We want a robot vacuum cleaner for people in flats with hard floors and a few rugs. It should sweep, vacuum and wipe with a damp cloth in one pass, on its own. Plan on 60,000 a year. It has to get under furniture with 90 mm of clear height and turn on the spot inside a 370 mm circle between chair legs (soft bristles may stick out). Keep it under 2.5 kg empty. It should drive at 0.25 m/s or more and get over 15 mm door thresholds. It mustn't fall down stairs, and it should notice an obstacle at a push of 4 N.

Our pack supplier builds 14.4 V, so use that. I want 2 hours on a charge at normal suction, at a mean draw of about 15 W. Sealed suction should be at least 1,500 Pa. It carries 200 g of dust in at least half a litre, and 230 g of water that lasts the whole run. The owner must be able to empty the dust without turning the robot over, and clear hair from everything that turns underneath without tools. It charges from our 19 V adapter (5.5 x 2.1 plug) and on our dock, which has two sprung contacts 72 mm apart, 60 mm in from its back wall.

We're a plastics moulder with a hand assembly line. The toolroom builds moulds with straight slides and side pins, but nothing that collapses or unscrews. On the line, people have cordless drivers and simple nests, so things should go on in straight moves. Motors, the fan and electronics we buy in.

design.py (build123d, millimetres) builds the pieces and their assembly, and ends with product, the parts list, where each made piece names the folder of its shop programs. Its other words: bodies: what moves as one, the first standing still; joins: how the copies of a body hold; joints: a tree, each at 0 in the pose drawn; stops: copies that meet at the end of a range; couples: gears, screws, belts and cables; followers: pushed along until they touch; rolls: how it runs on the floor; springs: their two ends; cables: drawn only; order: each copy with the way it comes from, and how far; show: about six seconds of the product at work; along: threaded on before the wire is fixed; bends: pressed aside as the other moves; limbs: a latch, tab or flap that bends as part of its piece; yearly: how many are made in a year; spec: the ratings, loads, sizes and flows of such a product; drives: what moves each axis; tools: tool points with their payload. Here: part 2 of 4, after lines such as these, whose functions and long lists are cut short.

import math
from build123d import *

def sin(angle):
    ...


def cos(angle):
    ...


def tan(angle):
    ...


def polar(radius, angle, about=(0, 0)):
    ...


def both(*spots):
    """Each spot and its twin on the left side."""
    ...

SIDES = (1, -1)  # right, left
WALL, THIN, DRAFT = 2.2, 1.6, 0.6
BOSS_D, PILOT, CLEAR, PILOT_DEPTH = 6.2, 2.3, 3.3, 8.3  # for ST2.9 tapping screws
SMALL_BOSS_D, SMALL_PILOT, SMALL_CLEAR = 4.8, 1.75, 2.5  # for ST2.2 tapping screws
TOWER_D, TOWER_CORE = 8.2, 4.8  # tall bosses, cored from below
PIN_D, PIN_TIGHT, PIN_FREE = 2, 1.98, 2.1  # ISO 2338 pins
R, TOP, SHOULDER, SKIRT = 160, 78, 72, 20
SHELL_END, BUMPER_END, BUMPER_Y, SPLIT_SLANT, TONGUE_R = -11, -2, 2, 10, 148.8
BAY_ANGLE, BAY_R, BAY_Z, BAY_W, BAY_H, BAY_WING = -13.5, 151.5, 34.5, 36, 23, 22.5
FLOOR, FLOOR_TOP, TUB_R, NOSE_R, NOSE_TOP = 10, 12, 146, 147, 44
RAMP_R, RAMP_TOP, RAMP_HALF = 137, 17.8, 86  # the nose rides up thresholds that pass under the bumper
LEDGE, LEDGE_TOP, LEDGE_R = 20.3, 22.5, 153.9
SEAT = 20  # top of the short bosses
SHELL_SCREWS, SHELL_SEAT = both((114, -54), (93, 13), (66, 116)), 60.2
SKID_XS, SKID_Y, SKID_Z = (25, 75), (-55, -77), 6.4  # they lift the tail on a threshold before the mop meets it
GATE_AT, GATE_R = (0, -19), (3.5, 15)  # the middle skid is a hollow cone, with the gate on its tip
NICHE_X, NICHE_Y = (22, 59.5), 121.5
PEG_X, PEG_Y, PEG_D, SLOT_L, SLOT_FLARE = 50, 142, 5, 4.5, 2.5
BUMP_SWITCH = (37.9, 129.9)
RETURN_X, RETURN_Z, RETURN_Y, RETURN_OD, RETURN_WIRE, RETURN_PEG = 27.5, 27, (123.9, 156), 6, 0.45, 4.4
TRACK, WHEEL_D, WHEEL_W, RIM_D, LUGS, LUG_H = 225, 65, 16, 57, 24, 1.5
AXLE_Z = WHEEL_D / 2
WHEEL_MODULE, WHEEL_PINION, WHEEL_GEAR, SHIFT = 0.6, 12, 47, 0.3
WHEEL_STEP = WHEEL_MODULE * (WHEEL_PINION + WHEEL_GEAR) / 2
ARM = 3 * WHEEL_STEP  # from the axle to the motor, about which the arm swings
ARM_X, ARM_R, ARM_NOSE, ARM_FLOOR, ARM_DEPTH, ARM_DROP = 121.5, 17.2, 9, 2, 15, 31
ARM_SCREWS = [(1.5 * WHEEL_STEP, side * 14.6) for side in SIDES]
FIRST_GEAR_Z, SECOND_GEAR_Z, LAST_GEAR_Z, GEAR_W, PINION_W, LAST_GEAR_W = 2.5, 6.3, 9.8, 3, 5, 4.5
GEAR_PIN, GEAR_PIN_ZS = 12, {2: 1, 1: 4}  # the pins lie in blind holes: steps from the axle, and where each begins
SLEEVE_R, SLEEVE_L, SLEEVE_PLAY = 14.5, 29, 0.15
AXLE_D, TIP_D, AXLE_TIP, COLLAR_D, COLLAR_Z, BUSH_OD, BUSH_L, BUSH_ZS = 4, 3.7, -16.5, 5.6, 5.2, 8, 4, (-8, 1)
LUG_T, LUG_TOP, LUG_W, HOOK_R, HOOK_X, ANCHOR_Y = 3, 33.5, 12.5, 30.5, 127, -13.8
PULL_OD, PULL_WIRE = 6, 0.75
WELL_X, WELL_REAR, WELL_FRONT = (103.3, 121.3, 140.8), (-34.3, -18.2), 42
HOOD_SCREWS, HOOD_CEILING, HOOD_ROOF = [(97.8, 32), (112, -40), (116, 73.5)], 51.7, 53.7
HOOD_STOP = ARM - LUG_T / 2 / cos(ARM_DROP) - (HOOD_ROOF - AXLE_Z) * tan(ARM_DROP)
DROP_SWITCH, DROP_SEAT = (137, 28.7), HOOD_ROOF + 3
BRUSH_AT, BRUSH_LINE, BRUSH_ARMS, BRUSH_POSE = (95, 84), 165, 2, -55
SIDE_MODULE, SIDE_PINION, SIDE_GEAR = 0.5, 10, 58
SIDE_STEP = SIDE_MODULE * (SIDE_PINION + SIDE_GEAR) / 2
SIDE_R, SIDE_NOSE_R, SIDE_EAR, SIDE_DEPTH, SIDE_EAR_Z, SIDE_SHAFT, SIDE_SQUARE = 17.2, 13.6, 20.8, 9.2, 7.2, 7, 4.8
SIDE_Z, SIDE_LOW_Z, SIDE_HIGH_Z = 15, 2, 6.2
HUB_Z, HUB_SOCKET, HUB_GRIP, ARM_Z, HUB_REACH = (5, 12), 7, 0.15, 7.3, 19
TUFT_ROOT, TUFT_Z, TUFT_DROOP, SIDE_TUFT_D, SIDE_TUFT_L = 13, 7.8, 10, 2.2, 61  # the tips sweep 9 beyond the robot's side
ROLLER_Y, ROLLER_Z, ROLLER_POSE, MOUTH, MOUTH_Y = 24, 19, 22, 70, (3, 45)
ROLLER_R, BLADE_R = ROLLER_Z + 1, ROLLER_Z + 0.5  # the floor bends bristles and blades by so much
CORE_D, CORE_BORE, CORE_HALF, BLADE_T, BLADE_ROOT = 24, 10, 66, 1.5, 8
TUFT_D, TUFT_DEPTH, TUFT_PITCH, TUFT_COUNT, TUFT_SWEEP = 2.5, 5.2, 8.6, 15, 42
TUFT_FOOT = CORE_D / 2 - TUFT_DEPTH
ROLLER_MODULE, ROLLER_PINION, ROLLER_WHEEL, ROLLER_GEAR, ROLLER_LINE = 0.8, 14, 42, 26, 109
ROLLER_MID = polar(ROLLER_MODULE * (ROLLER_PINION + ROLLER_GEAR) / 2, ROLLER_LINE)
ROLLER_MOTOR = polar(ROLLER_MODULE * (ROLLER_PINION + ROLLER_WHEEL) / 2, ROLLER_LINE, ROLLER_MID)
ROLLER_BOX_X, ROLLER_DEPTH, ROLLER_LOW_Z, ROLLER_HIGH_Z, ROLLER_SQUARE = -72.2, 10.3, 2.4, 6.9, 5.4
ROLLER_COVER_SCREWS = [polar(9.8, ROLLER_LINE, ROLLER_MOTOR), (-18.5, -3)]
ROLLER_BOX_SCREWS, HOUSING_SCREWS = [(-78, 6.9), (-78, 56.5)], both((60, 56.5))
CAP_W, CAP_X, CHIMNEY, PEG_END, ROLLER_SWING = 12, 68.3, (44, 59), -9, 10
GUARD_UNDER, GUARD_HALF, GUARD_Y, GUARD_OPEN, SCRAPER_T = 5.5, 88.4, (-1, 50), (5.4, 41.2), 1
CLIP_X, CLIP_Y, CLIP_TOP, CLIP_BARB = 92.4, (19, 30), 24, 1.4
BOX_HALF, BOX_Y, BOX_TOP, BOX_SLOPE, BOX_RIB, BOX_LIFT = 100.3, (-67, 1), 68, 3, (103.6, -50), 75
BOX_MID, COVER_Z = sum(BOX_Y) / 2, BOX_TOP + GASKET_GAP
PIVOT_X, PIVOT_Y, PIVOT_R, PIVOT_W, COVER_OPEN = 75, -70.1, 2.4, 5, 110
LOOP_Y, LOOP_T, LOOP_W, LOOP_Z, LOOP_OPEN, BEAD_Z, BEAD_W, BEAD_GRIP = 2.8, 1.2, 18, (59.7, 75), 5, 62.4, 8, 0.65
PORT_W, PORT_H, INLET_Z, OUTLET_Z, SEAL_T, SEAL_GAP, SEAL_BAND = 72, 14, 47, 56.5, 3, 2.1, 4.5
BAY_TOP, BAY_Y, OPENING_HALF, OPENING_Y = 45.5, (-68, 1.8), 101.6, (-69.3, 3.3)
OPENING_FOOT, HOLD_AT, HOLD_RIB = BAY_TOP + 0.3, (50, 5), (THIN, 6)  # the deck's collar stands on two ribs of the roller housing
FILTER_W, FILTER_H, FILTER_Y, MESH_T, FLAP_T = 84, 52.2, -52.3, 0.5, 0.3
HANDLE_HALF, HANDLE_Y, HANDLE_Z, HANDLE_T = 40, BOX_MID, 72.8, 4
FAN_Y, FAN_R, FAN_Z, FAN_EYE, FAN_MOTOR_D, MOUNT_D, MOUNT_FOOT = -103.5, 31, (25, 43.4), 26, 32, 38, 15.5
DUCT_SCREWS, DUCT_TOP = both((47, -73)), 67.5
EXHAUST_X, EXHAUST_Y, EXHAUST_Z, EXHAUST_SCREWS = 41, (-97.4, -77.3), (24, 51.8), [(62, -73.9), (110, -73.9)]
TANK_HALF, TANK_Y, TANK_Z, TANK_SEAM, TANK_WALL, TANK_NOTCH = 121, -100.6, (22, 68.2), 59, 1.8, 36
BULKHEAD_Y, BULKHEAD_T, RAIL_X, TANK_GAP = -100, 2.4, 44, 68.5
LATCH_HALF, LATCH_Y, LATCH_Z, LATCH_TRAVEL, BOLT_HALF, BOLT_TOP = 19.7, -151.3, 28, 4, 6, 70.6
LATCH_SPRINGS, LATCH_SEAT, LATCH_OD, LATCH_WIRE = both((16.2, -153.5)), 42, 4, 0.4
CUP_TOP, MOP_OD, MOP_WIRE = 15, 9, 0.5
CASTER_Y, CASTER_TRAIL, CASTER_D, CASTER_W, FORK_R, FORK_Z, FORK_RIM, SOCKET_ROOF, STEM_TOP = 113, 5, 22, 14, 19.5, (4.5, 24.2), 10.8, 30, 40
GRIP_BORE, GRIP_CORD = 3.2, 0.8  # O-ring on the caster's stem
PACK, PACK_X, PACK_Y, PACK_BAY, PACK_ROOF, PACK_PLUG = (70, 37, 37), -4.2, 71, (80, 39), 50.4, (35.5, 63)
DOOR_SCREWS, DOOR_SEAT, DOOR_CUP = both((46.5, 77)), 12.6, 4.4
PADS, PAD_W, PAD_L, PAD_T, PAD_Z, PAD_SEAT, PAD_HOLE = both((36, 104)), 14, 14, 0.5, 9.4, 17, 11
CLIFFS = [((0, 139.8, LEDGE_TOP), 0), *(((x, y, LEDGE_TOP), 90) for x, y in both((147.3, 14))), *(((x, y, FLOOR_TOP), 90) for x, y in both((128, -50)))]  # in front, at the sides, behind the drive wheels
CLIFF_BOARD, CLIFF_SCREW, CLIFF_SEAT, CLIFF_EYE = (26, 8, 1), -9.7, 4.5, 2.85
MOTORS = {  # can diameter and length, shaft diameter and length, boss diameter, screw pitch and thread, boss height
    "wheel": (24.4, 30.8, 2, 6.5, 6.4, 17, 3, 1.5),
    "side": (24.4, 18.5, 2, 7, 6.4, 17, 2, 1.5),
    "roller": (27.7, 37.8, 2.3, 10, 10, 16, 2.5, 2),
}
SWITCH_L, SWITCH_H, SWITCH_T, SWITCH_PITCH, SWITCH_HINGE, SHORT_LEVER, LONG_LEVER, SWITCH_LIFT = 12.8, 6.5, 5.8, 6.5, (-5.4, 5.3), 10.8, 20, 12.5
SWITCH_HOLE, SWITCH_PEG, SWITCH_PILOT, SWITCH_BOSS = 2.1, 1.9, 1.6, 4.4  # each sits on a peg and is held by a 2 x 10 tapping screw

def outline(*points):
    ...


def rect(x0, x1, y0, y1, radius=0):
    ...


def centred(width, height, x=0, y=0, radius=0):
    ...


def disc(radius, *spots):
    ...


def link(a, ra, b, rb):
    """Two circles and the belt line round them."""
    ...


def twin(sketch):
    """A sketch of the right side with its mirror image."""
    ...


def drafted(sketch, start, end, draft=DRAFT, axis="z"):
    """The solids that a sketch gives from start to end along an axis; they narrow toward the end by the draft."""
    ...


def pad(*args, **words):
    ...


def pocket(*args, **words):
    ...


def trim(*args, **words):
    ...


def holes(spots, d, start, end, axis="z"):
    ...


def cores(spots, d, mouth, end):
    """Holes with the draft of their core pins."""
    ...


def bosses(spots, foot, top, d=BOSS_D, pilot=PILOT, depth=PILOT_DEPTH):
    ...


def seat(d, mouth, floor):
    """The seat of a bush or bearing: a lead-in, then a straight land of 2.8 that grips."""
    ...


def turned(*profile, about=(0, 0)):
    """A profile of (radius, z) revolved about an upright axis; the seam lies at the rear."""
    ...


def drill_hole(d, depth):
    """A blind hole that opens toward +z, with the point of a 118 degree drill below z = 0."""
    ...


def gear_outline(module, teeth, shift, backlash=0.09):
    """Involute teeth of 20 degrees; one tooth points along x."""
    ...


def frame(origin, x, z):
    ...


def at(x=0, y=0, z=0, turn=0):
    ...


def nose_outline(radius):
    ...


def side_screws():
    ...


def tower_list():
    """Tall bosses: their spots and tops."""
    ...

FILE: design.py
def chassis_hollows():
    """All that is open from below."""
    under_cone = turned((TUB_R, FLOOR), (R - 0.4, SKIRT - 0.8), (R + 3, SKIRT - 0.8), (R + 4, FLOOR))
    under_ramp = turned((RAMP_R, FLOOR), (NOSE_R + 0.4, RAMP_TOP), (NOSE_R + 3, RAMP_TOP), (NOSE_R + 4, FLOOR))
    return [
        *(under_ramp & drafted(rect(-RAMP_HALF, RAMP_HALF, 0, 170), FLOOR, SKIRT, 5)[0]).solids(),
        *drafted(rect(-12, 12, RAMP_R - 1, NOSE_R - 2.8), FLOOR, LEDGE),  # under the front drop sensor
        *(under_cone & drafted(rect(-170, 170, BULKHEAD_Y - 3, SHELL_END + 3), FLOOR, SKIRT, 5)[0]).solids(),
        *drafted(twin(rect(WELL_X[2] + WALL + 0.2, 162, SHELL_END, 36)), FLOOR, LEDGE),  # under the side ledges
        *drafted(twin(rect(NICHE_X[0] + WALL, NICHE_X[1] - WALL, NICHE_Y + WALL, 155)), FLOOR, LEDGE),  # under the bumper's guides
        *drafted(centred(*PACK_BAY, 0, PACK_Y, 2), FLOOR, PACK_ROOF),
        *drafted(disc(FORK_R + 0.8, (0, CASTER_Y)), FLOOR, SOCKET_ROOF),
        *drafted(disc(7, *both(BRUSH_AT)), FLOOR, SIDE_Z - 2),  # the side brushes' hubs sit up in the floor
        *drafted(disc(3.7, *SHELL_SCREWS), FLOOR, SHELL_SEAT - WALL),
        *(core for spots, top in tower_list() for core in drafted(disc(TOWER_CORE / 2, *spots), FLOOR, top - 9)),
        *drafted(door_ears(0.2), FLOOR, FLOOR_TOP, 0),
        *drafted(disc(DOOR_CUP + 0.2, *DOOR_SCREWS), FLOOR_TOP, DOOR_SEAT + THIN, 0),
    ]


def sleeve_seat(side):
    """The room for a wheel arm's sleeve."""
    return drafted(disc(SLEEVE_R + SLEEVE_PLAY, (ARM, AXLE_Z)), side * ARM_X, side * (ARM_X - SLEEVE_L - 1), axis="x")


def well_outline(more=0, front=60):
    """Plan of the right wheel's and arm's room."""
    return rect(WELL_X[0] - more, WELL_X[1] + more, WELL_REAR[0] - more, min(front, 36) if more else front) + rect(WELL_X[1] - 1, WELL_X[2] + more, WELL_REAR[1] - more, front)


def switch_pins(x, y):
    """A microswitch's two holes: for its screw, and for its peg."""
    return [(x + way * SWITCH_PITCH / 2, y) for way in SIDES]


def make_chassis():
    with BuildPart() as chassis:
        # floor: a tub behind the axle, flat in front
        add(turned((0, FLOOR), (TUB_R, FLOOR), (R - 0.4, SKIRT - 0.8), (R - 0.4, SKIRT - 0.2), (R - 3.2, SKIRT - 0.2), (TUB_R - 0.7, FLOOR_TOP), (0, FLOOR_TOP)))
        trim(rect(-170, 170, BULKHEAD_Y, SHELL_END), FLOOR, SKIRT, 0)
        nose = nose_outline(FAN_R + 2 + BULKHEAD_T)
        pad(rect(-WELL_X[2] - WALL, WELL_X[2] + WALL, SHELL_END, WELL_FRONT) + (disc(NOSE_R) & rect(-170, 170, WELL_FRONT, 170)) + nose + rect(-RAIL_X - 2, RAIL_X + 2, -128, -95, 3), FLOOR, FLOOR_TOP, 0)
        # front wall, with its ramp, the ledge of the front drop sensor, and a niche for each bumper guide
        add(turned((RAMP_R - 0.7, FLOOR_TOP), (NOSE_R - 0.5, FLOOR_TOP), (NOSE_R - 0.5, RAMP_TOP + 1.8)) & drafted(rect(-RAMP_HALF - 2, RAMP_HALF + 2, 0, 170), FLOOR_TOP, NOSE_TOP)[0])
        pad(rect(-14.2, 14.2, RAMP_R - 3, 150) & disc(NOSE_R - 0.5), FLOOR_TOP, LEDGE_TOP)
        niches = twin(rect(*NICHE_X, NICHE_Y, 150)) & disc(NOSE_R)
        pad(((disc(NOSE_R) - disc(NOSE_R - BULKHEAD_T)) & rect(-170, 170, 70, 170)) + niches, FLOOR_TOP, NOSE_TOP)
        pocket(twin(rect(NICHE_X[0] + WALL, NICHE_X[1] - WALL, NICHE_Y + WALL, 155)), NOSE_TOP, LEDGE_TOP)
        pad(twin(rect(PEG_X - 7, PEG_X + 5.5, PEG_Y - 10, PEG_Y + 4.3, 4)), LEDGE, LEDGE_TOP, 0)
        r, apex, rear = PEG_D / 2 + 0.2, (PEG_X, PEG_Y - 0.2), PEG_Y - SLOT_L + 0.2
        corners = (PEG_X, rear), (PEG_X - SLOT_FLARE, rear)
        guide = link(apex, r, corners[0], r) + link(apex, r, corners[1], r) + link(corners[0], r, corners[1], r)  # hit on a flank, the bumper swings about the far peg
        pocket(twin(guide), LEDGE, LEDGE_TOP, 0)
        screw, peg = switch_pins(*BUMP_SWITCH)
        pad(disc(SWITCH_PEG / 2, *both(peg)), LEDGE_TOP, LEDGE_TOP + 3, 0)
        pad(disc(RETURN_PEG / 2, *both((RETURN_X, RETURN_Z))), RETURN_Y[0] - 0.5, RETURN_Y[0] + 10, 2, "y")
        # bulkhead behind the fan, rails for the tank, and the dust box's bay
        ahead = rect(-170, 170, BULKHEAD_Y + BULKHEAD_T, 170)
        pad(((rect(-170, 170, BULKHEAD_Y, 0) & disc(R - WALL - 0.4)) + nose) - nose_outline(FAN_R + 2) - ahead, FLOOR_TOP, TANK_GAP)
        pad(twin(rect(RAIL_X - 1, RAIL_X + 1, -126, BULKHEAD_Y + 1)), FLOOR_TOP, TANK_Z[0])
        side_wall = rect(WELL_X[0] - WALL, WELL_X[0], BAY_Y[0] - 1, WELL_REAR[0] - 2.7) + rect(MOUTH + 2.4, WELL_X[0] - WALL - 0.3, BAY_Y[1], BAY_Y[1] + WALL)
        pad(rect(-WELL_X[0], WELL_X[0], BAY_Y[0] - BULKHEAD_T, BAY_Y[0]) + twin(side_wall), FLOOR_TOP, BAY_TOP)
        pad(twin(rect(WELL_X[0] - WALL, WELL_X[0], WELL_REAR[0] - 4, WELL_REAR[0]) + rect(WELL_X[0] - 4, WELL_X[0] - 1, BAY_Y[1], BAY_Y[1] + WALL)), FLOOR_TOP, AXLE_Z)
        # wheel wells, saddles for the arms' sleeves, and ledges for the side drop sensors
        pad(twin(well_outline(WALL, WELL_FRONT) - well_outline()), FLOOR_TOP, AXLE_Z)
        pad(twin(rect(ARM_X - SLEEVE_L + 0.5, ARM_X - SLEEVE_L + 3.1, ARM - 11.6, ARM + 11.6) + rect(117.4, 120, ARM - 11.6, ARM + 11.6)), FLOOR_TOP, 23)
        add(sleeve_seat(1) + sleeve_seat(-1), mode=Mode.SUBTRACT)
        pad(twin(rect(WELL_X[2] + 1, 170, SHELL_END - 2, 31)) & disc(LEDGE_R), FLOOR, LEDGE_TOP)
        # skids ahead of the mop
        skid = drafted(outline((SKID_Y[0], FLOOR), (SKID_Y[1] + 3, SKID_Z), (SKID_Y[1] + 2, SKID_Z), (SKID_Y[1], FLOOR)), -170, 170, 0, "x")[0]
        add([skid & rib for x in SKID_XS for rib in drafted(twin(rect(x - 1, x + 1, -100, 0)), FLOOR, 0)])
        add(turned((0, SKID_Z), (GATE_R[0], SKID_Z), (GATE_R[1], FLOOR), (0, FLOOR), about=GATE_AT))
        add(turned((0, SKID_Z + WALL), (GATE_R[0], SKID_Z + WALL), (GATE_R[1], FLOOR_TOP), (0, FLOOR_TOP), about=GATE_AT), mode=Mode.SUBTRACT)
        # domes over the side brushes, the battery and the caster
        pad(disc(9, *both(BRUSH_AT)), FLOOR_TOP, SIDE_Z)
        pad(centred(PACK_BAY[0] + 2 * WALL, PACK_BAY[1] + 2 * WALL, 0, PACK_Y, 4), FLOOR_TOP, PACK_ROOF + WALL)
        pocket(disc(MOTORS["roller"][0] / 2 + 0.5, (ROLLER_Y - ROLLER_MOTOR[0], ROLLER_Z + ROLLER_MOTOR[1])), -50, -30, 0, "x")  # clears the roller's motor
        pad(disc(FORK_R + 0.8 + WALL, (0, CASTER_Y)), FLOOR_TOP, SOCKET_ROOF + WALL)
        pad(disc(4.2, (0, CASTER_Y)), SOCKET_ROOF + WALL, STEM_TOP)
        pad(door_ears(2.2), FLOOR_TOP, FLOOR_TOP + 2, 0)
        pad(disc(DOOR_CUP + 2, *DOOR_SCREWS), FLOOR_TOP + 2, DOOR_SEAT + THIN + 2, 0)
        pad(disc(BOSS_D / 2, *DOOR_SCREWS), DOOR_SEAT + THIN + 2, DOOR_SEAT + THIN + PILOT_DEPTH + 1.8)
        # fan seat and the foot of the exhaust duct
        gaps = centred(8, 50, 0, FAN_Y) + centred(50, 8, 0, FAN_Y)  # let cooling air reach the motor
        pad(disc(MOUNT_D / 2 + 2, (0, FAN_Y)) - disc(MOUNT_D / 2, (0, FAN_Y)) - gaps, FLOOR_TOP, FAN_Z[0] - 3)
        foot = exhaust_outline(-0.3) - exhaust_outline(THIN + 0.3) - rect(0, 122, -110, EXHAUST_Y[0] + 3)
        pad(foot & disc(R - WALL - 0.4), FLOOR_TOP, EXHAUST_Z[0])
        pad(rect(EXHAUST_X - 0.3, EXHAUST_X + THIN + 0.3, BULKHEAD_Y + 1, EXHAUST_Y[1] - 1), FLOOR_TOP, EXHAUST_Z[0])
        for x, y in EXHAUST_SCREWS + DUCT_SCREWS[:1]:  # webs that tie the bosses to it
            pad(rect(x - 2.3, x + 2.3, EXHAUST_Y[1] - 1, BAY_Y[0] - 1 if x < WELL_X[0] else y), FLOOR_TOP, EXHAUST_Z[0])
        # slotted posts for the switch bay
        with Locations(at(turn=BAY_ANGLE)):
            posts = [rect(BAY_R - THIN - 1.9, BAY_R + 1.9, way * (BAY_WING - 2.2), way * (BAY_WING + 2)) for way in SIDES]
            add(drafted(posts[0] + posts[1], FLOOR_TOP, BAY_Z + 6))
            add(drafted(rect(BAY_R - THIN - 0.3, BAY_R + 0.3, -BAY_WING, BAY_WING), FLOOR_TOP, BAY_Z - BAY_H / 2 - THIN))
            add(drafted(rect(BAY_R - THIN - 0.25, BAY_R + 0.25, -BAY_WING - 0.3, BAY_WING + 0.3), BAY_Z + 6, BAY_Z - BAY_H / 2 - THIN), mode=Mode.SUBTRACT)
        # towers and bosses
        pad(disc(5.3, *SHELL_SCREWS), FLOOR_TOP, SHELL_SEAT)
        for spots, top in tower_list():
            pad(disc(TOWER_D / 2, *spots), FLOOR_TOP, top)
        add(chassis_hollows(), mode=Mode.SUBTRACT)
        holes(SHELL_SCREWS, CLEAR, SHELL_SEAT, SHELL_SEAT - WALL)
        for spots, top in tower_list():
            cores(spots, PILOT, top, top - 9)
        cores(DOOR_SCREWS, PILOT, DOOR_SEAT + THIN, DOOR_SEAT + THIN + PILOT_DEPTH + 0.3)
        pad(disc(SWITCH_BOSS / 2, *both(screw)), LEDGE, LEDGE - 4)
        cores(both(screw), SWITCH_PILOT, LEDGE_TOP, LEDGE_TOP - 5)
        bosses(HOUSING_SCREWS + ROLLER_BOX_SCREWS, FLOOR_TOP, SEAT)
        bosses(side_screws(), FLOOR_TOP, SIDE_Z + SIDE_EAR_Z)
        bosses(EXHAUST_SCREWS, FLOOR_TOP, EXHAUST_Z[0], depth=EXHAUST_Z[0] - FLOOR_TOP)
        bosses([(x, y + PAD_HOLE) for x, y in PADS], FLOOR_TOP, PAD_SEAT, SMALL_BOSS_D, SMALL_PILOT, 7)
        for place, turn in CLIFFS:
            with Locations(at(*place, turn)):
                add(drafted(disc(SMALL_BOSS_D / 2, (CLIFF_SCREW, 0)), 0, CLIFF_SEAT))
                add(drafted(disc(SMALL_PILOT / 2, (CLIFF_SCREW, 0)), CLIFF_SEAT, -WALL, 0) + drafted(centred(10.3, 5.3, radius=1) - centred(1.2, 6), 0, -WALL, 0), mode=Mode.SUBTRACT)
                add(drafted(centred(1.2, 5.3), 0, CLIFF_SEAT - 0.2))  # keeps the emitter's light from the receiver
        # openings in the floor
        wheel_slot = rect(WELL_X[0], WELL_X[1], WELL_REAR[0], ARM - 11.6) + rect(WELL_X[1] - 0.5, WELL_X[2], WELL_REAR[1], WELL_FRONT) + rect(WELL_X[1] - 0.5, 150, WELL_FRONT, 69)
        mouth = rect(-MOUTH, MOUTH, *MOUTH_Y) + rect(-GUARD_HALF + 3.5, -MOUTH, ROLLER_Y - 13.5, ROLLER_Y + 22) + rect(MOUTH, CAP_X + 8.5, ROLLER_Y - 7, ROLLER_Y + 7)
        clips = rect(GUARD_HALF - THIN - 0.2, CLIP_X + 0.2, CLIP_Y[0] - 0.3, CLIP_Y[1] + 0.3)
        pads = centred(PAD_W + 0.4, PAD_L + 0.4, *PADS[0])
        pocket(twin(wheel_slot + clips + pads) + mouth, FLOOR, FLOOR_TOP, 0)
        holes(both(BRUSH_AT), 12.4, SIDE_Z - 2, SIDE_Z)
        holes([(0, CASTER_Y)], AXLE_D + 0.2, SOCKET_ROOF, STEM_TOP)
        add(turned((0, SOCKET_ROOF), (AXLE_D / 2 + 0.5, SOCKET_ROOF), (AXLE_D / 2, SOCKET_ROOF + 1.2), (0, SOCKET_ROOF + 1.2), about=(0, CASTER_Y)), mode=Mode.SUBTRACT)
        pocket(centred(7.6, 15, *PACK_PLUG, 1), PACK_ROOF, PACK_ROOF + WALL, 0)  # the battery's socket reaches down into its bay
    return chassis.part


def door_ears(more):
    x, y = DOOR_SCREWS[0]
    return twin(link((PACK_BAY[0] / 2 - 2, y), 7 + more, (x, y), DOOR_CUP + more))


def make_battery_door():
    w, h = PACK_BAY
    with BuildPart() as door:
        pad(centred(w - 0.5, h - 0.5, 0, PACK_Y, 2) + door_ears(0), FLOOR, FLOOR_TOP, 0)
        pad(centred(1.5, 24, PACK_X + PACK[0] / 2 + 1, PACK_Y), FLOOR_TOP, FLOOR_TOP + 6)  # keeps the pack off its lead
        pad(disc(DOOR_CUP, *DOOR_SCREWS), FLOOR_TOP, DOOR_SEAT + THIN, 0)
        holes(DOOR_SCREWS, 6, FLOOR, DOOR_SEAT)  # the screws' heads lie flush
        holes(DOOR_SCREWS, CLEAR, FLOOR, DOOR_SEAT + THIN)
    return door.part


def battery_pad_outline():
    return centred(50, 18, radius=3)


def make_battery_pad():
    with BuildPart() as foam:
        extrude(battery_pad_outline(), 2)
    return foam.part


def make_charging_pad():
    """Its face lies on z = 0; a short lip in the rear, and a leg with the screw flange in front."""
    t, half, rise = PAD_T, PAD_L / 2, PAD_SEAT - PAD_Z
    with BuildPart() as strip:
        with BuildSketch(Plane.YZ) as section:
            Polygon((-half, 0), (half, 0), (half, rise), (PAD_HOLE + 3.5, rise), (PAD_HOLE + 3.5, rise + t), (half - t, rise + t), (half - t, t), (t - half, t), (t - half, 4), (-half, 4), align=None)
            corner = lambda y, z: section.vertices().sort_by_distance((y, z, 0))[0]
            fillet([corner(-half, 0), corner(half, 0), corner(half - t, rise + t)], 2 * t)
            fillet([corner(t - half, t), corner(half - t, t), corner(half, rise)], t)
        extrude(amount=PAD_W / 2, both=True)
        holes([(0, PAD_HOLE)], SMALL_CLEAR, rise, rise + t)
    return strip.part


def cliff_rooms():
    return drafted(centred(10.6, 5.8), CLIFF_SEAT, 1.2) + drafted(twin(centred(2.1, 2.8, CLIFF_EYE)), 1.2, -0.5, 0)


def make_cliff_window():
    with BuildPart() as window:
        pad(centred(13, 8, radius=1), 0, CLIFF_SEAT - 0.15)
        pad(centred(10, 5, radius=1), 0, -1.7, 0)
        add(cliff_rooms(), mode=Mode.SUBTRACT)
        pocket(centred(1.5, 5.6), 1.2, -1.7, 0)  # for the chassis's black rib between the two panes
    return window.part


# ======================================================================== Caster
def fork_rooms():
    room = disc(FORK_R - 1.8) - twin(rect(CASTER_W / 2 + 0.5, CASTER_W / 2 + 2.7, -30, 30))
    return drafted(room, *FORK_Z)


def make_caster_fork():
    low, ceiling = FORK_Z
    with BuildPart() as fork:
        pad(disc(FORK_R), low, ceiling + 2)
        fillet(fork.edges().group_by(Axis.Z)[-1], 2)
        add(turned((0, low), (11, low), (FORK_R, FORK_RIM), (FORK_R + 1, FORK_RIM), (FORK_R + 1, SOCKET_ROOF), (0, SOCKET_ROOF)), mode=Mode.INTERSECT)  # the cheeks are skids
        add(fork_rooms(), mode=Mode.SUBTRACT)
        pad(disc(4), ceiling + 2, SOCKET_ROOF)
        holes([(0, 0)], AXLE_D - 0.08, ceiling, SOCKET_ROOF)
        add(fork_pin_core(), mode=Mode.SUBTRACT)
    return fork.part


def fork_pin_core():
    """The axle's hole: clear in the near skirt, tight in the cheeks."""
    axle = (-CASTER_TRAIL, CASTER_D / 2)
    return drafted(disc(1.47, axle), -11, 11, 0, "x") + drafted(disc(1.7, axle), 11, 60, 0, "x")


def make_caster_roller():
    r, half, hub = CASTER_D / 2, CASTER_W / 2, CASTER_W / 2 + 0.2
    with BuildPart() as roller:
        with BuildSketch(Plane.XZ):
            with BuildLine():
                ThreePointArc((r - 1.6, -half), (r, 0), (r - 1.6, half))
                Polyline((r - 1.6, half), (r - 3.2, half), (r - 3.5, 1), (3.5, 1), (3.3, hub), (1.55, hub), (1.55, -hub), (3.3, -hub), (3.5, -1), (r - 3.5, -1), (r - 3.2, -half), (r - 1.6, -half))
            make_face()
        revolve(axis=Axis.Z)
    return roller.part


def stem_profile():
    r, length = AXLE_D / 2, STEM_TOP + 3 - FORK_Z[1]
    return [(0, -1.2), (2.9, -1.2), (3.2, -0.9), (3.2, 0), (r, 0), (r, length - 0.4), (r - 0.4, length), (0, length)]


STEM_GROOVE = (STEM_TOP - FORK_Z[1], STEM_TOP + 1.4 - FORK_Z[1])


def make_caster_stem():
    with BuildPart() as stem:
        add(turned(*stem_profile()))
        pocket(disc(3) - disc(GRIP_BORE / 2), *STEM_GROOVE, 0)  # an O-ring keeps it in its socket, and lets it be pulled out for cleaning
    return stem.part


# ======================================================================== Wheel modules
def arm_place(side):
    """A wheel arm: its origin on the axle at the case's inboard face, x forward, z outboard."""
    return frame((side * ARM_X, 0, AXLE_Z), (0, 1, 0), (side, 0, 0))


def arm_outline(inset=0):
    r = ARM_R - inset
    return disc(r) + rect(0, ARM - 5, -r, r) + rect(ARM - 20, ARM + ARM_NOSE - inset, -r, r, 8 - inset)


def motor_holes(kind, x=0, y=0, turn=90):
    return [polar(way * MOTORS[kind][5] / 2, turn, (x, y)) for way in SIDES]


def motor_seat(kind, x, y, turn, start, end):
    holes([(x, y)], MOTORS[kind][4] + 0.1, start, end)
    holes(motor_holes(kind, x, y, turn), MOTORS[kind][6] + 0.3, start, end)


def make_right_arm_case():
    with BuildPart() as case:
        pad(arm_outline() + disc(SLEEVE_R, (ARM, 0)), 0, ARM_FLOOR)
        lug = rect(ARM - LUG_T / 2, ARM + LUG_T / 2, ARM_R - 2, LUG_TOP)
        pad(lug, 0, LUG_W)  # the spring pulls on this lug, which also meets the stop and the drop switch
        pad((arm_outline() - arm_outline(2.1)) + disc(2.3, *ARM_SCREWS), 0, ARM_DEPTH)
        cores(ARM_SCREWS, SMALL_PILOT, ARM_DEPTH, ARM_FLOOR + 1)
        pad(disc(SLEEVE_R, (ARM, 0)) - disc(MOTORS["wheel"][0] / 2 + 0.06, (ARM, 0)), 0, -SLEEVE_L)  # centres the motor by its can
        motor_seat("wheel", ARM, 0, 90, 0, ARM_FLOOR)
        holes([(ARM, 0)], WHEEL_MODULE * (WHEEL_PINION + 3.5), 0, ARM_FLOOR)  # passes the pinion
        pad(disc(5.8), 0, BUSH_ZS[0])
        pad(disc(5.8), ARM_FLOOR, BUSH_ZS[1] + BUSH_L)
        cores([(0, 0)], BUSH_OD - 1.6, BUSH_ZS[0], BUSH_ZS[1])
        seat(BUSH_OD - 0.08, BUSH_ZS[0], BUSH_ZS[0] + BUSH_L)
        seat(BUSH_OD - 0.08, BUSH_ZS[1] + BUSH_L, BUSH_ZS[1])
        pad(disc(2.6, (2 * WHEEL_STEP, 0)), ARM_FLOOR, FIRST_GEAR_Z - 0.15, 0)
        pad(disc(2.6, (WHEEL_STEP, 0)), ARM_FLOOR, SECOND_GEAR_Z - 0.15)
        for steps, z in GEAR_PIN_ZS.items():
            holes([(steps * WHEEL_STEP, 0)], PIN_TIGHT, z, ARM_DEPTH)
        add(lug_hole_core(), mode=Mode.SUBTRACT)
    return case.part


def lug_hole_core():
    return drafted(disc(0.9, (HOOK_R, HOOK_X - ARM_X)), ARM - LUG_T, ARM + 50, 0, "x")


def make_left_arm_case():
    with BuildPart() as case:
        add(mirror(make_right_arm_case(), Plane.XZ, mode=Mode.PRIVATE))
    return case.part


def make_arm_cover():
    top = ARM_DEPTH + 2
    with BuildPart() as cover:
        pad(arm_outline(), ARM_DEPTH, top, 0)
        pad(arm_outline(2.1) - arm_outline(3.2) - rect(-20, ARM_SCREWS[0][0] + 3, -20, 20), ARM_DEPTH, ARM_DEPTH - 1.5, 0)  # lip inside the case
        pad(disc(2.6, (2 * WHEEL_STEP, 0)), ARM_DEPTH, FIRST_GEAR_Z + GEAR_W + PINION_W + 0.15)
        pad(disc(2.6, (WHEEL_STEP, 0)), ARM_DEPTH, SECOND_GEAR_Z + GEAR_W + PINION_W + 0.15, 0)
        for steps, z in GEAR_PIN_ZS.items():
            holes([(steps * WHEEL_STEP, 0)], PIN_D + 0.03, 0, z + GEAR_PIN + 0.2)
        holes(ARM_SCREWS, SMALL_CLEAR, ARM_DEPTH, top)
        pad(disc(3.2, (36, 0)) - disc(1.8, (36, 0)), top, WELL_X[2] - ARM_X - 0.5, 0)  # thrust ring against the well's wall
    return cover.part


def compound_gear(module, wheel, pinion, wheel_w, pinion_w, shift):
    """A wheel on z = 0 with its pinion above it; it runs on a 2 mm pin."""
    with BuildPart() as gear:
        extrude(gear_outline(module, wheel, -shift), wheel_w, dir=(0, 0, 1))
        pocket(disc(module * (wheel / 2 - 4)) - disc(module * (pinion / 2 + 2)), 0, wheel_w - THIN, 3)
        extrude(gear_outline(module, pinion, shift).moved(at(z=wheel_w)), pinion_w, dir=(0, 0, 1))
        holes([(0, 0)], PIN_FREE, 0, wheel_w + pinion_w)
    return gear.part


def make_wheel_compound_gear():
    return compound_gear(WHEEL_MODULE, WHEEL_GEAR, WHEEL_PINION, GEAR_W, PINION_W, SHIFT)


def make_wheel_output_gear():
    with BuildPart() as gear:
        extrude(gear_outline(WHEEL_MODULE, WHEEL_GEAR, -SHIFT), LAST_GEAR_W, dir=(0, 0, 1))
        for face, floor in ((0, 1.2), (LAST_GEAR_W, LAST_GEAR_W - 1.2)):
            pocket(disc(11.2) - disc(4.6), face, floor, 3)
        holes([(0, 0)], AXLE_D - 0.1, 0, LAST_GEAR_W)
    return gear.part


def axle_profile():
    """The journal is 4 f7. Both ends are knurled; the wheel's is thinner, so that its knurl passes the bushes."""
    r, tip, end = AXLE_D / 2 - 0.01, TIP_D / 2, LAST_GEAR_Z + LAST_GEAR_W
    return [(0, AXLE_TIP), (tip - 0.4, AXLE_TIP), (tip, AXLE_TIP + 0.5), (tip, BUSH_ZS[0] - 0.1), (r, BUSH_ZS[0] + 0.3), (r, COLLAR_Z), (COLLAR_D / 2 - 0.2, COLLAR_Z), (COLLAR_D / 2, COLLAR_Z + 0.2),
            (COLLAR_D / 2, LAST_GEAR_Z - 0.2), (COLLAR_D / 2 - 0.2, LAST_GEAR_Z), (r, LAST_GEAR_Z), (r, end - 0.5), (r - 0.4, end), (0, end)]


def make_wheel_axle():
    with BuildPart() as axle:
        add(turned(*axle_profile()))
    return axle.part


def make_wheel_hub():
    """Its middle plane is z = 0, and it is open toward the gear case at +z."""
    r, half = RIM_D / 2, WHEEL_W / 2
    hub_end = ARM_X - TRACK / 2 + BUSH_ZS[0] - 0.2
    with BuildPart() as hub:
        add(turned((0, -half), (r - 0.1, -half), (r, 0), (r - 0.1, half), (r - 2, half), (r - 2.2, 2 - half), (4.6, 2 - half), (4.4, hub_end), (0, hub_end)))
        with PolarLocations(0, 6):
            add(drafted(rect(4, r - 1.5, -0.7, 0.7), 2 - half, hub_end - 1.5))
        holes([(0, 0)], TIP_D - 0.04, -half, half)
    return hub.part


def make_tyre():
    r, half = RIM_D / 2, WHEEL_W / 2
    with BuildPart() as tyre:
        add(turned((r - 0.1, -half), (AXLE_Z - 0.8, -half), (AXLE_Z, 1 - half), (AXLE_Z, half - 1), (AXLE_Z - 0.8, half), (r - 0.1, half), (r, 0)))
        for way, start in ((1, 180 / LUGS / 2), (-1, -180 / LUGS / 2)):  # two staggered rows of lugs
            with PolarLocations(0, LUGS, start):
                add(drafted(rect(AXLE_Z - LUG_H, AXLE_Z + 1, -1.5, 1.5), way * half, way * 0.5), mode=Mode.SUBTRACT)
    return tyre.part


def hood_rooms():
    """The rooms of the wheel and of the arm under the right wheel housing."""
    drum = drafted(disc(-WELL_REAR[0], (0, AXLE_Z)), 90, 130, 0, "x")[0] & drafted(rect(WELL_X[0], WELL_X[1], -50, 50), AXLE_Z, TOP)[0]
    tunnel = drafted(rect(WELL_X[1] - 1, WELL_X[2], WELL_REAR[1], ARM - 8), AXLE_Z, HOOD_CEILING)
    return [drum, *tunnel]


def make_right_wheel_housing():
    x0, x1, x2 = WELL_X
    with BuildPart() as hood:
        add(drafted(disc(2 - WELL_REAR[0], (0, AXLE_Z)), 90, 130, 0, "x")[0] & drafted(rect(x0 - 2, x1 + 2, -50, 50), AXLE_Z, TOP)[0])
        pad(rect(x1, x2 + 2, WELL_REAR[1] - 2, HOOD_STOP + (HOOD_ROOF - AXLE_Z) * tan(DRAFT)), AXLE_Z, HOOD_ROOF)
        add(drafted(disc(SLEEVE_R + SLEEVE_PLAY + 2, (ARM, AXLE_Z)), 90, 130, 0, "x")[0] & drafted(rect(ARM_X - SLEEVE_L, ARM_X - 0.3, 0, 90), AXLE_Z, TOP)[0])
        (ax, ay), (bx, by), (cx, cy) = HOOD_SCREWS
        pad(link((ax, ay), 3.8, (x0 + 1, ay + 3), 3.8) + rect(x0 - 1, ARM_X - 1.5, 33, 39) + link((bx, by), 3.8, (bx, by + 4), 5) + link((cx, cy), 3.8, (cx - 2, cy - 5), 5), AXLE_Z, AXLE_Z + WALL, 0)
        pad(rect(x0 - 1.8, x0, 22, ARM - 4) + rect(ARM_X - 2.4, ARM_X - 0.6, 22, ARM - 4), AXLE_Z, AXLE_Z + SLEEVE_R + 1.5)  # webs between the drum and the sleeve's cap
        add(hood_rooms() + sleeve_seat(1), mode=Mode.SUBTRACT)
        holes(HOOD_SCREWS, CLEAR, AXLE_Z, AXLE_Z + WALL)
        pad(rect(x1 + 0.5, x2 + 0.5, 1, 3.2), HOOD_CEILING, AXLE_Z + ARM_R)  # upper stop of the arm
        pad(rect(x1 + 1, HOOK_X + 5, ANCHOR_Y - 2.6, ANCHOR_Y + 0.05), HOOD_ROOF, AXLE_Z + LUG_TOP)  # spring anchor
        pad(rect(HOOK_X + 3.4, HOOK_X + 5, ANCHOR_Y - 1, ANCHOR_Y + 9), HOOD_ROOF, HOOD_ROOF + 5)
        add(anchor_hole_core(1), mode=Mode.SUBTRACT)
        screw, peg = switch_pins(*DROP_SWITCH)
        pad(disc(SWITCH_BOSS / 2, screw, peg), HOOD_ROOF, DROP_SEAT, 0)
        pad(disc(SWITCH_PEG / 2, peg), DROP_SEAT, DROP_SEAT + 3, 0)
        cores([screw], SWITCH_PILOT, DROP_SEAT, HOOD_CEILING - 0.1)
        pad(rect(HOOK_X - 5.2, HOOK_X - 3.6, 16, 31) + rect(HOOK_X + 3.6, HOOK_X + 5.2, 13, 22), HOOD_ROOF, AXLE_Z + HOOK_R + 3.8)  # carry the wires over the spring
    return hood.part


def anchor_hole_core(side):
    return drafted(disc(0.9, (side * HOOK_X, AXLE_Z + HOOK_R)), ANCHOR_Y + 1, -90, 0, "y")


def make_left_wheel_housing():
    with BuildPart() as hood:
        add(mirror(make_right_wheel_housing(), Plane.YZ, mode=Mode.PRIVATE))
    return hood.part

def coil(od, wire, length):
    with BuildPart() as spring:
        extrude(disc(od / 2) - disc(od / 2 - wire), length)
    return spring.part


PULL_LENGTH, RETURN_LENGTH, LATCH_LENGTH, MOP_LENGTH = ARM - LUG_T / 2 - ANCHOR_Y, RETURN_Y[1] - RETURN_Y[0], LATCH_SEAT - LATCH_Z + LATCH_TRAVEL, TANK_Z[0] - CUP_TOP


def make_wheel_spring():
    return coil(PULL_OD, PULL_WIRE, PULL_LENGTH)  # its hooks reach 3 further at each end, through the anchor and the lug


def make_bumper_spring():
    return coil(RETURN_OD, RETURN_WIRE, RETURN_LENGTH)


def make_latch_spring():
    return coil(LATCH_OD, LATCH_WIRE, LATCH_LENGTH)


def make_mop_spring():
    return coil(MOP_OD, MOP_WIRE, MOP_LENGTH)


# ======================================================================== Side brushes
SIDE_EARS = [(SIDE_STEP, way * SIDE_EAR) for way in SIDES]


def side_outline(inset=0):
    return disc(SIDE_R - inset, (0, 0), (SIDE_STEP, 0)) + disc(SIDE_NOSE_R - inset, (2 * SIDE_STEP, 0))


def side_room():
    return drafted(side_outline(THIN), SIDE_DEPTH, THIN)


def make_side_gear_case():
    with BuildPart() as case:
        pad(side_outline(), SIDE_DEPTH, 0)
        pad(link(SIDE_EARS[0], 3.3, SIDE_EARS[1], 3.3), SIDE_EAR_Z, SIDE_DEPTH, 0)
        add(side_room(), mode=Mode.SUBTRACT)
        pad(disc(6), 0, FLOOR - FLOOR_TOP, 0)  # the output's bearing, which also sets the case in the floor
        pad(disc(5.2) + disc(2.2, (SIDE_STEP, 0)), THIN, SIDE_LOW_Z - 0.15, 0)
        holes([(0, 0)], SIDE_SHAFT + 0.4, -3, 3)  # leaves room for the nylon to swell
        pad(disc(2.2, (SIDE_STEP, 0)), 0, -0.8, 0)
        holes([(SIDE_STEP, 0)], PIN_TIGHT, 0.4, 3)
        holes(SIDE_EARS, CLEAR, SIDE_EAR_Z, SIDE_DEPTH)
    return case.part


def make_side_gear_cover():
    top = SIDE_DEPTH + THIN
    with BuildPart() as cover:
        pad(side_outline() + link(SIDE_EARS[0], 3.3, SIDE_EARS[1], 3.3), SIDE_DEPTH, top, 0)
        pad(side_outline(THIN + 0.1) - side_outline(THIN + 1.2) - rect(SIDE_STEP - 11, SIDE_STEP + 21, -30, 30), SIDE_DEPTH, SIDE_DEPTH - 1.4, 0)
        pad(disc(2.2, (SIDE_STEP, 0)), SIDE_DEPTH, SIDE_HIGH_Z + 2.65, 0)
        pad(disc(2.2, (SIDE_STEP, 0)), top, top + 0.8, 0)
        holes([(0, 0)], 3.6, SIDE_DEPTH, top)
        holes([(SIDE_STEP, 0)], PIN_D + 0.03, 0, top - 0.2)
        holes(SIDE_EARS, CLEAR, SIDE_DEPTH, top)
        motor_seat("side", 2 * SIDE_STEP, 0, 90, SIDE_DEPTH, top)
    return cover.part


def make_side_compound_gear():
    return compound_gear(SIDE_MODULE, SIDE_GEAR, SIDE_PINION, 2.5, SIDE_HIGH_Z - SIDE_LOW_Z, SHIFT)


def make_side_output_gear():
    """In the coordinates of the gear case."""
    shoulder, end, face = HUB_Z[1] - SIDE_Z, HUB_SOCKET - SIDE_Z, SIDE_LOW_Z + 3.5
    with BuildPart() as gear:
        extrude(gear_outline(SIDE_MODULE, SIDE_GEAR, -SHIFT).moved(at(z=SIDE_LOW_Z)), face - SIDE_LOW_Z, dir=(0, 0, 1))
        pocket(disc(12.3) - disc(3.6), face, SIDE_LOW_Z + THIN, 3)
        pad(disc(SIDE_SHAFT / 2), SIDE_LOW_Z, shoulder)
        pad(centred(SIDE_SQUARE, SIDE_SQUARE), shoulder, end)
        pad(disc(1.7), face, SIDE_DEPTH + THIN - 0.2)
        cores([(0, 0)], SMALL_PILOT, end, face - 1)  # keeps the shaft from sinking as it cools
    return gear.part


def tuft_place(turn):
    """A side brush's tuft: its root in its hole, z along the bristles."""
    way = (cos(turn) * cos(TUFT_DROOP), sin(turn) * cos(TUFT_DROOP), -sin(TUFT_DROOP))
    return frame((*polar(TUFT_ROOT, turn), TUFT_Z), polar(1, turn + 90), way)


def side_tuft_holes():
    """They are drilled a little deeper than the tufts reach."""
    return [tuft_place(k * 360 / BRUSH_ARMS) * at(z=-0.5) for k in range(BRUSH_ARMS)]


def hub_socket():
    """Tighter than the drive's square peg: the soft hub grips it, and pulls off by hand with about 14 N."""
    return drafted(centred(SIDE_SQUARE - HUB_GRIP, SIDE_SQUARE - HUB_GRIP), HUB_Z[1], HUB_SOCKET)


def side_hub_blank():
    """Its cone rides over the edge of a rug, and its soft arms give way."""
    low, high = HUB_Z
    with BuildPart() as hub:
        add(turned((0, low), (3.6, low), (6.2, ARM_Z), (5.5, high), (0, high)))
        with PolarLocations(0, BRUSH_ARMS):
            add(drafted(disc(2.3, (0, ARM_Z)), 3.6, HUB_REACH, 0, "x"))
        add(hub_socket(), mode=Mode.SUBTRACT)
        holes([(0, 0)], 1, low, high)  # lets the air out as the hub goes on
    return hub.part


def make_side_brush_hub():
    with BuildPart() as hub:
        add(side_hub_blank())
        with Locations(*side_tuft_holes()):
            add(drill_hole(SIDE_TUFT_D, 8), mode=Mode.SUBTRACT)
    return hub.part


# ======================================================================== Roller brush
ROLLER_BOX = frame((ROLLER_BOX_X, ROLLER_Y, ROLLER_Z), (0, -1, 0), (-1, 0, 0))
ROLLER_AXIS = frame((0, ROLLER_Y, ROLLER_Z), (0, 1, 0), (1, 0, 0))
ROLLER = ROLLER_AXIS * at(turn=ROLLER_POSE)


def box_face(z, way):
    """y of the dust box's front (way 1) or rear (way -1) wall at the height z."""
    return BOX_MID + way * (BOX_Y[1] - BOX_MID - (BOX_TOP - z) * tan(BOX_SLOPE))


def housing_body(inset):
    """The roller housing's outside, or with inset its room."""
    back = lambda z: box_face(z, 1) + SEAL_GAP + inset
    r, top = ROLLER_R + 3 - inset, CHIMNEY[1] - inset
    with BuildSketch(mode=Mode.PRIVATE) as hood:
        with BuildLine():
            Polyline((ROLLER_Y, ROLLER_Z + r), (back(ROLLER_Z + r), ROLLER_Z + r), (back(FLOOR_TOP), FLOOR_TOP), (ROLLER_Y + r + 0.15, FLOOR_TOP), (ROLLER_Y + r, ROLLER_Z))
            RadiusArc((ROLLER_Y + r, ROLLER_Z), (ROLLER_Y, ROLLER_Z + r), -r)
        make_face()
    chimney = outline((back(30), 30), (back(top), top), (10 - inset / 2, top), (ROLLER_Y - inset, ROLLER_Z + r), (ROLLER_Y - inset, 30))
    parts = [drafted(section, -90, 90, 0, "x")[0] & drafted(rect(inset - half, half - inset, -20, 70), FLOOR_TOP, TOP)[0] for section, half in ((hood.sketch, MOUTH + 2), (chimney, CHIMNEY[0]))]
    return parts[0] + parts[1]


def housing_slots():
    """Open downward: for the gear case's bearing boss on the left, and the bearing cap on the right."""
    left = disc(9.95, (ROLLER_Y, ROLLER_Z)) + outline((ROLLER_Y - 9.95, ROLLER_Z), (ROLLER_Y - 10.1, FLOOR_TOP), (ROLLER_Y + 10.1, FLOOR_TOP), (ROLLER_Y + 9.95, ROLLER_Z))
    return drafted(left, 1 - MOUTH, -MOUTH - 3, 0, "x") + drafted(centred(4, CAP_W + 0.45, MOUTH + 1, ROLLER_Y), FLOOR_TOP, ROLLER_Z + CAP_W / 2)


def port_core(z, start, end, more=0):
    return drafted(centred(PORT_W + more, PORT_H + more, 0, z, 2), start, end, 0, "y")


def make_roller_housing():
    with BuildPart() as housing:
        add(housing_body(0))
        x, y = HOUSING_SCREWS[0]
        pad(twin(link((x, y), 4, (x, ROLLER_Y + 18), 6)), SEAT, SEAT + WALL, 0)
        pad(twin(centred(*HOLD_RIB, *HOLD_AT)), ROLLER_Z + ROLLER_R + 3, OPENING_FOOT)  # they hold its rear edge down against the push of the inlet's seal
        add([housing_body(2), *housing_slots(), *port_core(INLET_Z, 4.6, -30)], mode=Mode.SUBTRACT)
        holes(HOUSING_SCREWS, CLEAR, SEAT, SEAT + WALL)
    return housing.part


def roller_box_outline(inset=0):
    return link((0, 0), 13.4 - inset, ROLLER_MID, 19.6 - inset) + link(ROLLER_MID, 19.6 - inset, ROLLER_MOTOR, 14 - inset)


def roller_box_hole_cores():
    """The upright holes in the gear case's two feet."""
    return drafted(disc(CLEAR / 2, *((ROLLER_Y - y, ROLLER_BOX_X - x) for x, y in ROLLER_BOX_SCREWS)), SEAT - ROLLER_Z - 0.5, 90, 0, "y")


def make_roller_gear_case():
    foot = SEAT - ROLLER_Z
    with BuildPart() as case:
        feet = rect(ROLLER_Y - ROLLER_BOX_SCREWS[1][1] - 3.5, ROLLER_Y - ROLLER_BOX_SCREWS[0][1] + 2.8, foot - 0.05, foot + WALL + 0.05)
        pad(roller_box_outline() + feet + link(ROLLER_COVER_SCREWS[1], 2.4, (-12, 0), 2.4), 0, ROLLER_DEPTH)
        pad(outline((-28, foot + 1), (-24, 14), (-10, 14), (-10, foot + 1)), 0, THIN, 0)  # gusset of the front foot
        pocket(roller_box_outline(THIN) - disc(2.4, ROLLER_COVER_SCREWS[0]) - link(ROLLER_COVER_SCREWS[0], 1, polar(6, ROLLER_LINE, ROLLER_COVER_SCREWS[0]), 1), ROLLER_DEPTH, 2)
        cores(ROLLER_COVER_SCREWS, SMALL_PILOT, ROLLER_DEPTH, 2)
        pad(disc(9.75), 0, -4)
        seat(15.92, -4, 1)  # 688 bearing
        holes([(0, 0)], 13.6, 1, 2)
        pad(disc(3, ROLLER_MID), 2, ROLLER_LOW_Z - 0.15, 0)
        holes([ROLLER_MID], PIN_TIGHT, 0, 3)
        motor_seat("roller", *ROLLER_MOTOR, ROLLER_LINE + 90, 0, 2)
        add(roller_box_hole_cores(), mode=Mode.SUBTRACT)
    return case.part


def make_roller_gear_cover():
    top = ROLLER_DEPTH + THIN
    with BuildPart() as cover:
        pad(roller_box_outline() + link(ROLLER_COVER_SCREWS[1], 2.4, (-12, 0), 2.4), ROLLER_DEPTH, top, 0)
        pad((roller_box_outline(THIN + 0.15) - roller_box_outline(THIN + 1.3)) & rect(-20, 20, -20, -4), ROLLER_DEPTH, ROLLER_DEPTH - 1.4, 0)
        pad(disc(3, ROLLER_MID), ROLLER_DEPTH, ROLLER_HIGH_Z + GEAR_W + 0.15, 0)
        pad(disc(3, ROLLER_MID), top, top + 1.4, 0)
        holes([ROLLER_MID], PIN_D + 0.03, 0, GEAR_PIN + 0.2)
        holes(ROLLER_COVER_SCREWS, SMALL_CLEAR, ROLLER_DEPTH, top)
    return cover.part


def make_roller_compound_gear():
    return compound_gear(ROLLER_MODULE, ROLLER_WHEEL, ROLLER_PINION, GEAR_W, ROLLER_HIGH_Z - ROLLER_LOW_Z, SHIFT)


def make_roller_output_gear():
    """In the coordinates of the gear case."""
    with BuildPart() as gear:
        extrude(gear_outline(ROLLER_MODULE, ROLLER_GEAR, -SHIFT).moved(at(z=ROLLER_LOW_Z)), 4, dir=(0, 0, 1))
        pocket(disc(7.4) - disc(3.6), ROLLER_LOW_Z + 4, ROLLER_LOW_Z + 2, 3)
        pad(disc(5), ROLLER_LOW_Z, 1, 0)
        pad(disc(4.02), 1, -4.3, 0)  # 688 bearing
        pad(centred(ROLLER_SQUARE, ROLLER_SQUARE), -4.3, PEG_END, 6)  # tapered, so that the roller can be swung out
        pocket(disc(1.3), ROLLER_LOW_Z + 4, PEG_END)
    return gear.part


def roller_tuft_places():
    """Two V-shaped rows, which lead the dirt to the middle; z runs along the bristles."""
    places = []
    for row in (0, 180):
        for k in range(TUFT_COUNT):
            z = (k - (TUFT_COUNT - 1) / 2) * TUFT_PITCH
            angle = row + TUFT_SWEEP * (4 * abs(k - (TUFT_COUNT - 1) / 2) / (TUFT_COUNT - 1) - 1)
            places.append(frame((*polar(TUFT_FOOT, angle), z), (0, 0, 1), polar(1, angle)))
    return places


def core_section():
    """An extruded tube with a groove for each blade."""
    return disc(CORE_D / 2) - disc(CORE_BORE / 2) - [centred(BLADE_T + 0.1, CORE_D, 0, way * (BLADE_ROOT + CORE_D / 2)) for way in SIDES]


def make_roller_core():
    with BuildPart() as core:
        extrude(core_section(), CORE_HALF, both=True)
        with Locations(*roller_tuft_places()):
            add(drill_hole(TUFT_D, TUFT_DEPTH + 1), mode=Mode.SUBTRACT)
    return core.part


def make_roller_end():
    """Its flange lies on z = 0. The square socket takes the drive's peg on the left, the hole the axle pin on the right."""
    r = CORE_BORE / 2 - 0.03
    with BuildPart() as end:
        add(turned((0, THIN), (13, THIN), (13, 0), (r, 0), (r, -3), (r - 0.3, -7.5), (3.4, -7.5), (3.2, -15), (0, -15)))
        pocket(centred(ROLLER_SQUARE + 0.4, ROLLER_SQUARE + 0.4), THIN, -5.2, 2)
        holes([(0, 0)], 2.97, 0, -15)
    return end.part


def make_bearing_cap():
    with BuildPart() as cap:
        pad(disc(7.4), 0, 1.1, 0)
        pad(centred(CAP_W, CAP_W, radius=2), 1.1, 7.2)
        seat(6.93, 0, 5)  # 683 bearing
        holes([(0, 0)], 5, 5, 6)
    return cap.part


def blade_outline():
    return rect(BLADE_ROOT, BLADE_R, -CORE_HALF + 0.5, CORE_HALF - 0.5, 0.6)


def make_roller_blade():
    with BuildPart() as blade:
        extrude(blade_outline(), BLADE_T)
    return blade.part


def guard_ramp():
    """What the guard's front edge gives up, to ride over thresholds."""
    return drafted(outline((GUARD_OPEN[1] + 1, GUARD_UNDER), (GUARD_Y[1] + 1, FLOOR - 0.5), (GUARD_Y[1] + 3, GUARD_UNDER)), -100, 100, 0, "x")


def clip_width():
    return drafted(rect(-100, 100, *CLIP_Y), GUARD_UNDER, CLIP_TOP + 1)[0]


def guard_clips():
    """Each is a hairpin whose square barb lies on the chassis's floor; about 5 N on its tab frees it."""
    foot, ledge, lean = GUARD_UNDER + 2, FLOOR_TOP + 0.05, 0.2
    clip = outline((GUARD_HALF - THIN, foot), (GUARD_HALF - THIN + lean, CLIP_TOP - 1), (GUARD_HALF - 0.4, CLIP_TOP), (CLIP_X - 1.2, CLIP_TOP), (CLIP_X - lean, CLIP_TOP - 1),
                   (CLIP_X, ledge + 4.5), (CLIP_X + CLIP_BARB, ledge + 0.6), (CLIP_X + CLIP_BARB, ledge), (CLIP_X, ledge), (CLIP_X - 0.1, GUARD_UNDER), (CLIP_X - THIN, GUARD_UNDER),
                   (CLIP_X - THIN - lean, CLIP_TOP - THIN), (GUARD_HALF + lean, CLIP_TOP - THIN), (GUARD_HALF, foot))
    return [solid & clip_width() for solid in drafted(twin(clip), *GUARD_Y, 0, "y")]


def make_roller_guard():
    top = GUARD_UNDER + 2
    with BuildPart() as guard:
        plan = rect(-GUARD_HALF, GUARD_HALF, *GUARD_Y, 4)
        pad(plan, top, GUARD_UNDER, 30)
        pad(plan - rect(THIN - GUARD_HALF, GUARD_HALF - THIN, GUARD_Y[0] + THIN, MOUTH_Y[1] - 0.8, 2.4) - twin(rect(80, 90, CLIP_Y[0] - 1.5, CLIP_Y[1] + 1.5)), top, FLOOR, 0)
        for y in (MOUTH_Y[0] + 0.2, MOUTH_Y[1] - 1.7):  # lips that set it in the chassis's mouth
            pad(rect(0.3 - MOUTH, MOUTH - 0.3, y, y + 1.5), top, FLOOR_TOP - 0.2)
        pad(rect(1.5 - MOUTH, MOUTH - 1.5, MOUTH_Y[0] + 1, GUARD_OPEN[0]), top, top + 1, 0)
        pad(centred(2.6, 8, CAP_X + 5, ROLLER_Y), top, ROLLER_Z - CAP_W / 2)  # carries the bearing cap
        add(guard_clips())
        add(guard_ramp(), mode=Mode.SUBTRACT)
        pocket(rect(1.5 - MOUTH, MOUTH - 1.5, *GUARD_OPEN) + rect(-84.6, ROLLER_BOX_X + 0.4, ROLLER_Y - 9, ROLLER_Y + 10), GUARD_UNDER, top + 1, 0)
    return guard.part


def scraper_outline():
    return rect(2 - MOUTH, MOUTH - 2, 0, GUARD_UNDER + 3, 0.6)


def make_scraper():
    with BuildPart() as scraper:
        extrude(scraper_outline(), SCRAPER_T)
    return scraper.part


# ======================================================================== Dust box and air way
def box_outline(inset=0):
    return rect(inset - BOX_HALF, BOX_HALF - inset, BOX_Y[0] + inset, BOX_Y[1] - inset, 10 - inset)


def box_room():
    return drafted(box_outline(THIN), BOX_TOP, FLOOR_TOP + THIN, BOX_SLOPE)


def pivot_core(side, d, start):
    return drafted(disc(d / 2, (PIVOT_Y, BOX_TOP)), side * start, side * 140, 0, "x")


def make_dust_box():
    pivot, (rib_x, rib_y) = (PIVOT_Y, BOX_TOP), BOX_RIB
    with BuildPart() as box:
        pad(box_outline(), BOX_TOP, FLOOR_TOP, BOX_SLOPE)
        fillet(box.edges().group_by(Axis.Z)[0], 2)
        pad(rect(BOX_HALF - 2, rib_x, rib_y - 1, rib_y + 1), BOX_TOP, BAY_TOP + 1.5)  # runs in a slot of the deck: the box goes in one way round only
        add(box_room(), mode=Mode.SUBTRACT)
        rails = twin(rect(FILTER_W / 2 + 0.2, FILTER_W / 2 + 2.3, BOX_Y[0], FILTER_Y + 2.1) + rect(FILTER_W / 2 - 3, FILTER_W / 2 + 2.3, FILTER_Y, FILTER_Y + 2.1))
        inside = drafted(box_outline(THIN / 2), BOX_TOP, FLOOR_TOP, BOX_SLOPE)[0]
        add([rail & inside for rail in drafted(rails, FLOOR_TOP + THIN, BOX_TOP - 3)])
        add(port_core(INLET_Z, -3, 30) + port_core(OUTLET_Z, -63.5, -90), mode=Mode.SUBTRACT)
        lug = drafted(disc(PIVOT_R, pivot) + outline(polar(PIVOT_R, 205, pivot), pivot, (BOX_Y[0] + 0.8, BOX_TOP), (BOX_Y[0] + 0.8, BOX_TOP - 11)), -R, R, 0, "x")[0]
        add([lug & width for width in drafted(twin(rect(PIVOT_X, PIVOT_X + PIVOT_W, -R, 0)), BOX_TOP + PIVOT_R + 0.5, BAY_TOP)])
        add(pivot_core(1, PIN_TIGHT, PIVOT_X - 1) + pivot_core(-1, PIN_TIGHT, PIVOT_X - 1), mode=Mode.SUBTRACT)
        bead = outline((0, BEAD_Z), (LOOP_Y + BEAD_GRIP, BEAD_Z), (LOOP_Y + BEAD_GRIP, BEAD_Z + 0.6), (0.8, BOX_TOP - 0.5), (0, BOX_TOP - 0.5))  # for the cover's latch
        pad(bead, -BEAD_W / 2, BEAD_W / 2, 0, "x")
    return box.part


def loop_window_core():
    return drafted(rect(-BEAD_W / 2 - 0.4, BEAD_W / 2 + 0.4, BEAD_Z - 0.05, BEAD_Z + 2.8), LOOP_Y - 0.3, 40, 0, "y")


def handle_pin_core(side, d):
    return drafted(disc(d / 2, (HANDLE_Y, HANDLE_Z)), side * (HANDLE_HALF - HANDLE_T - 0.5), side * 140, 0, "x")
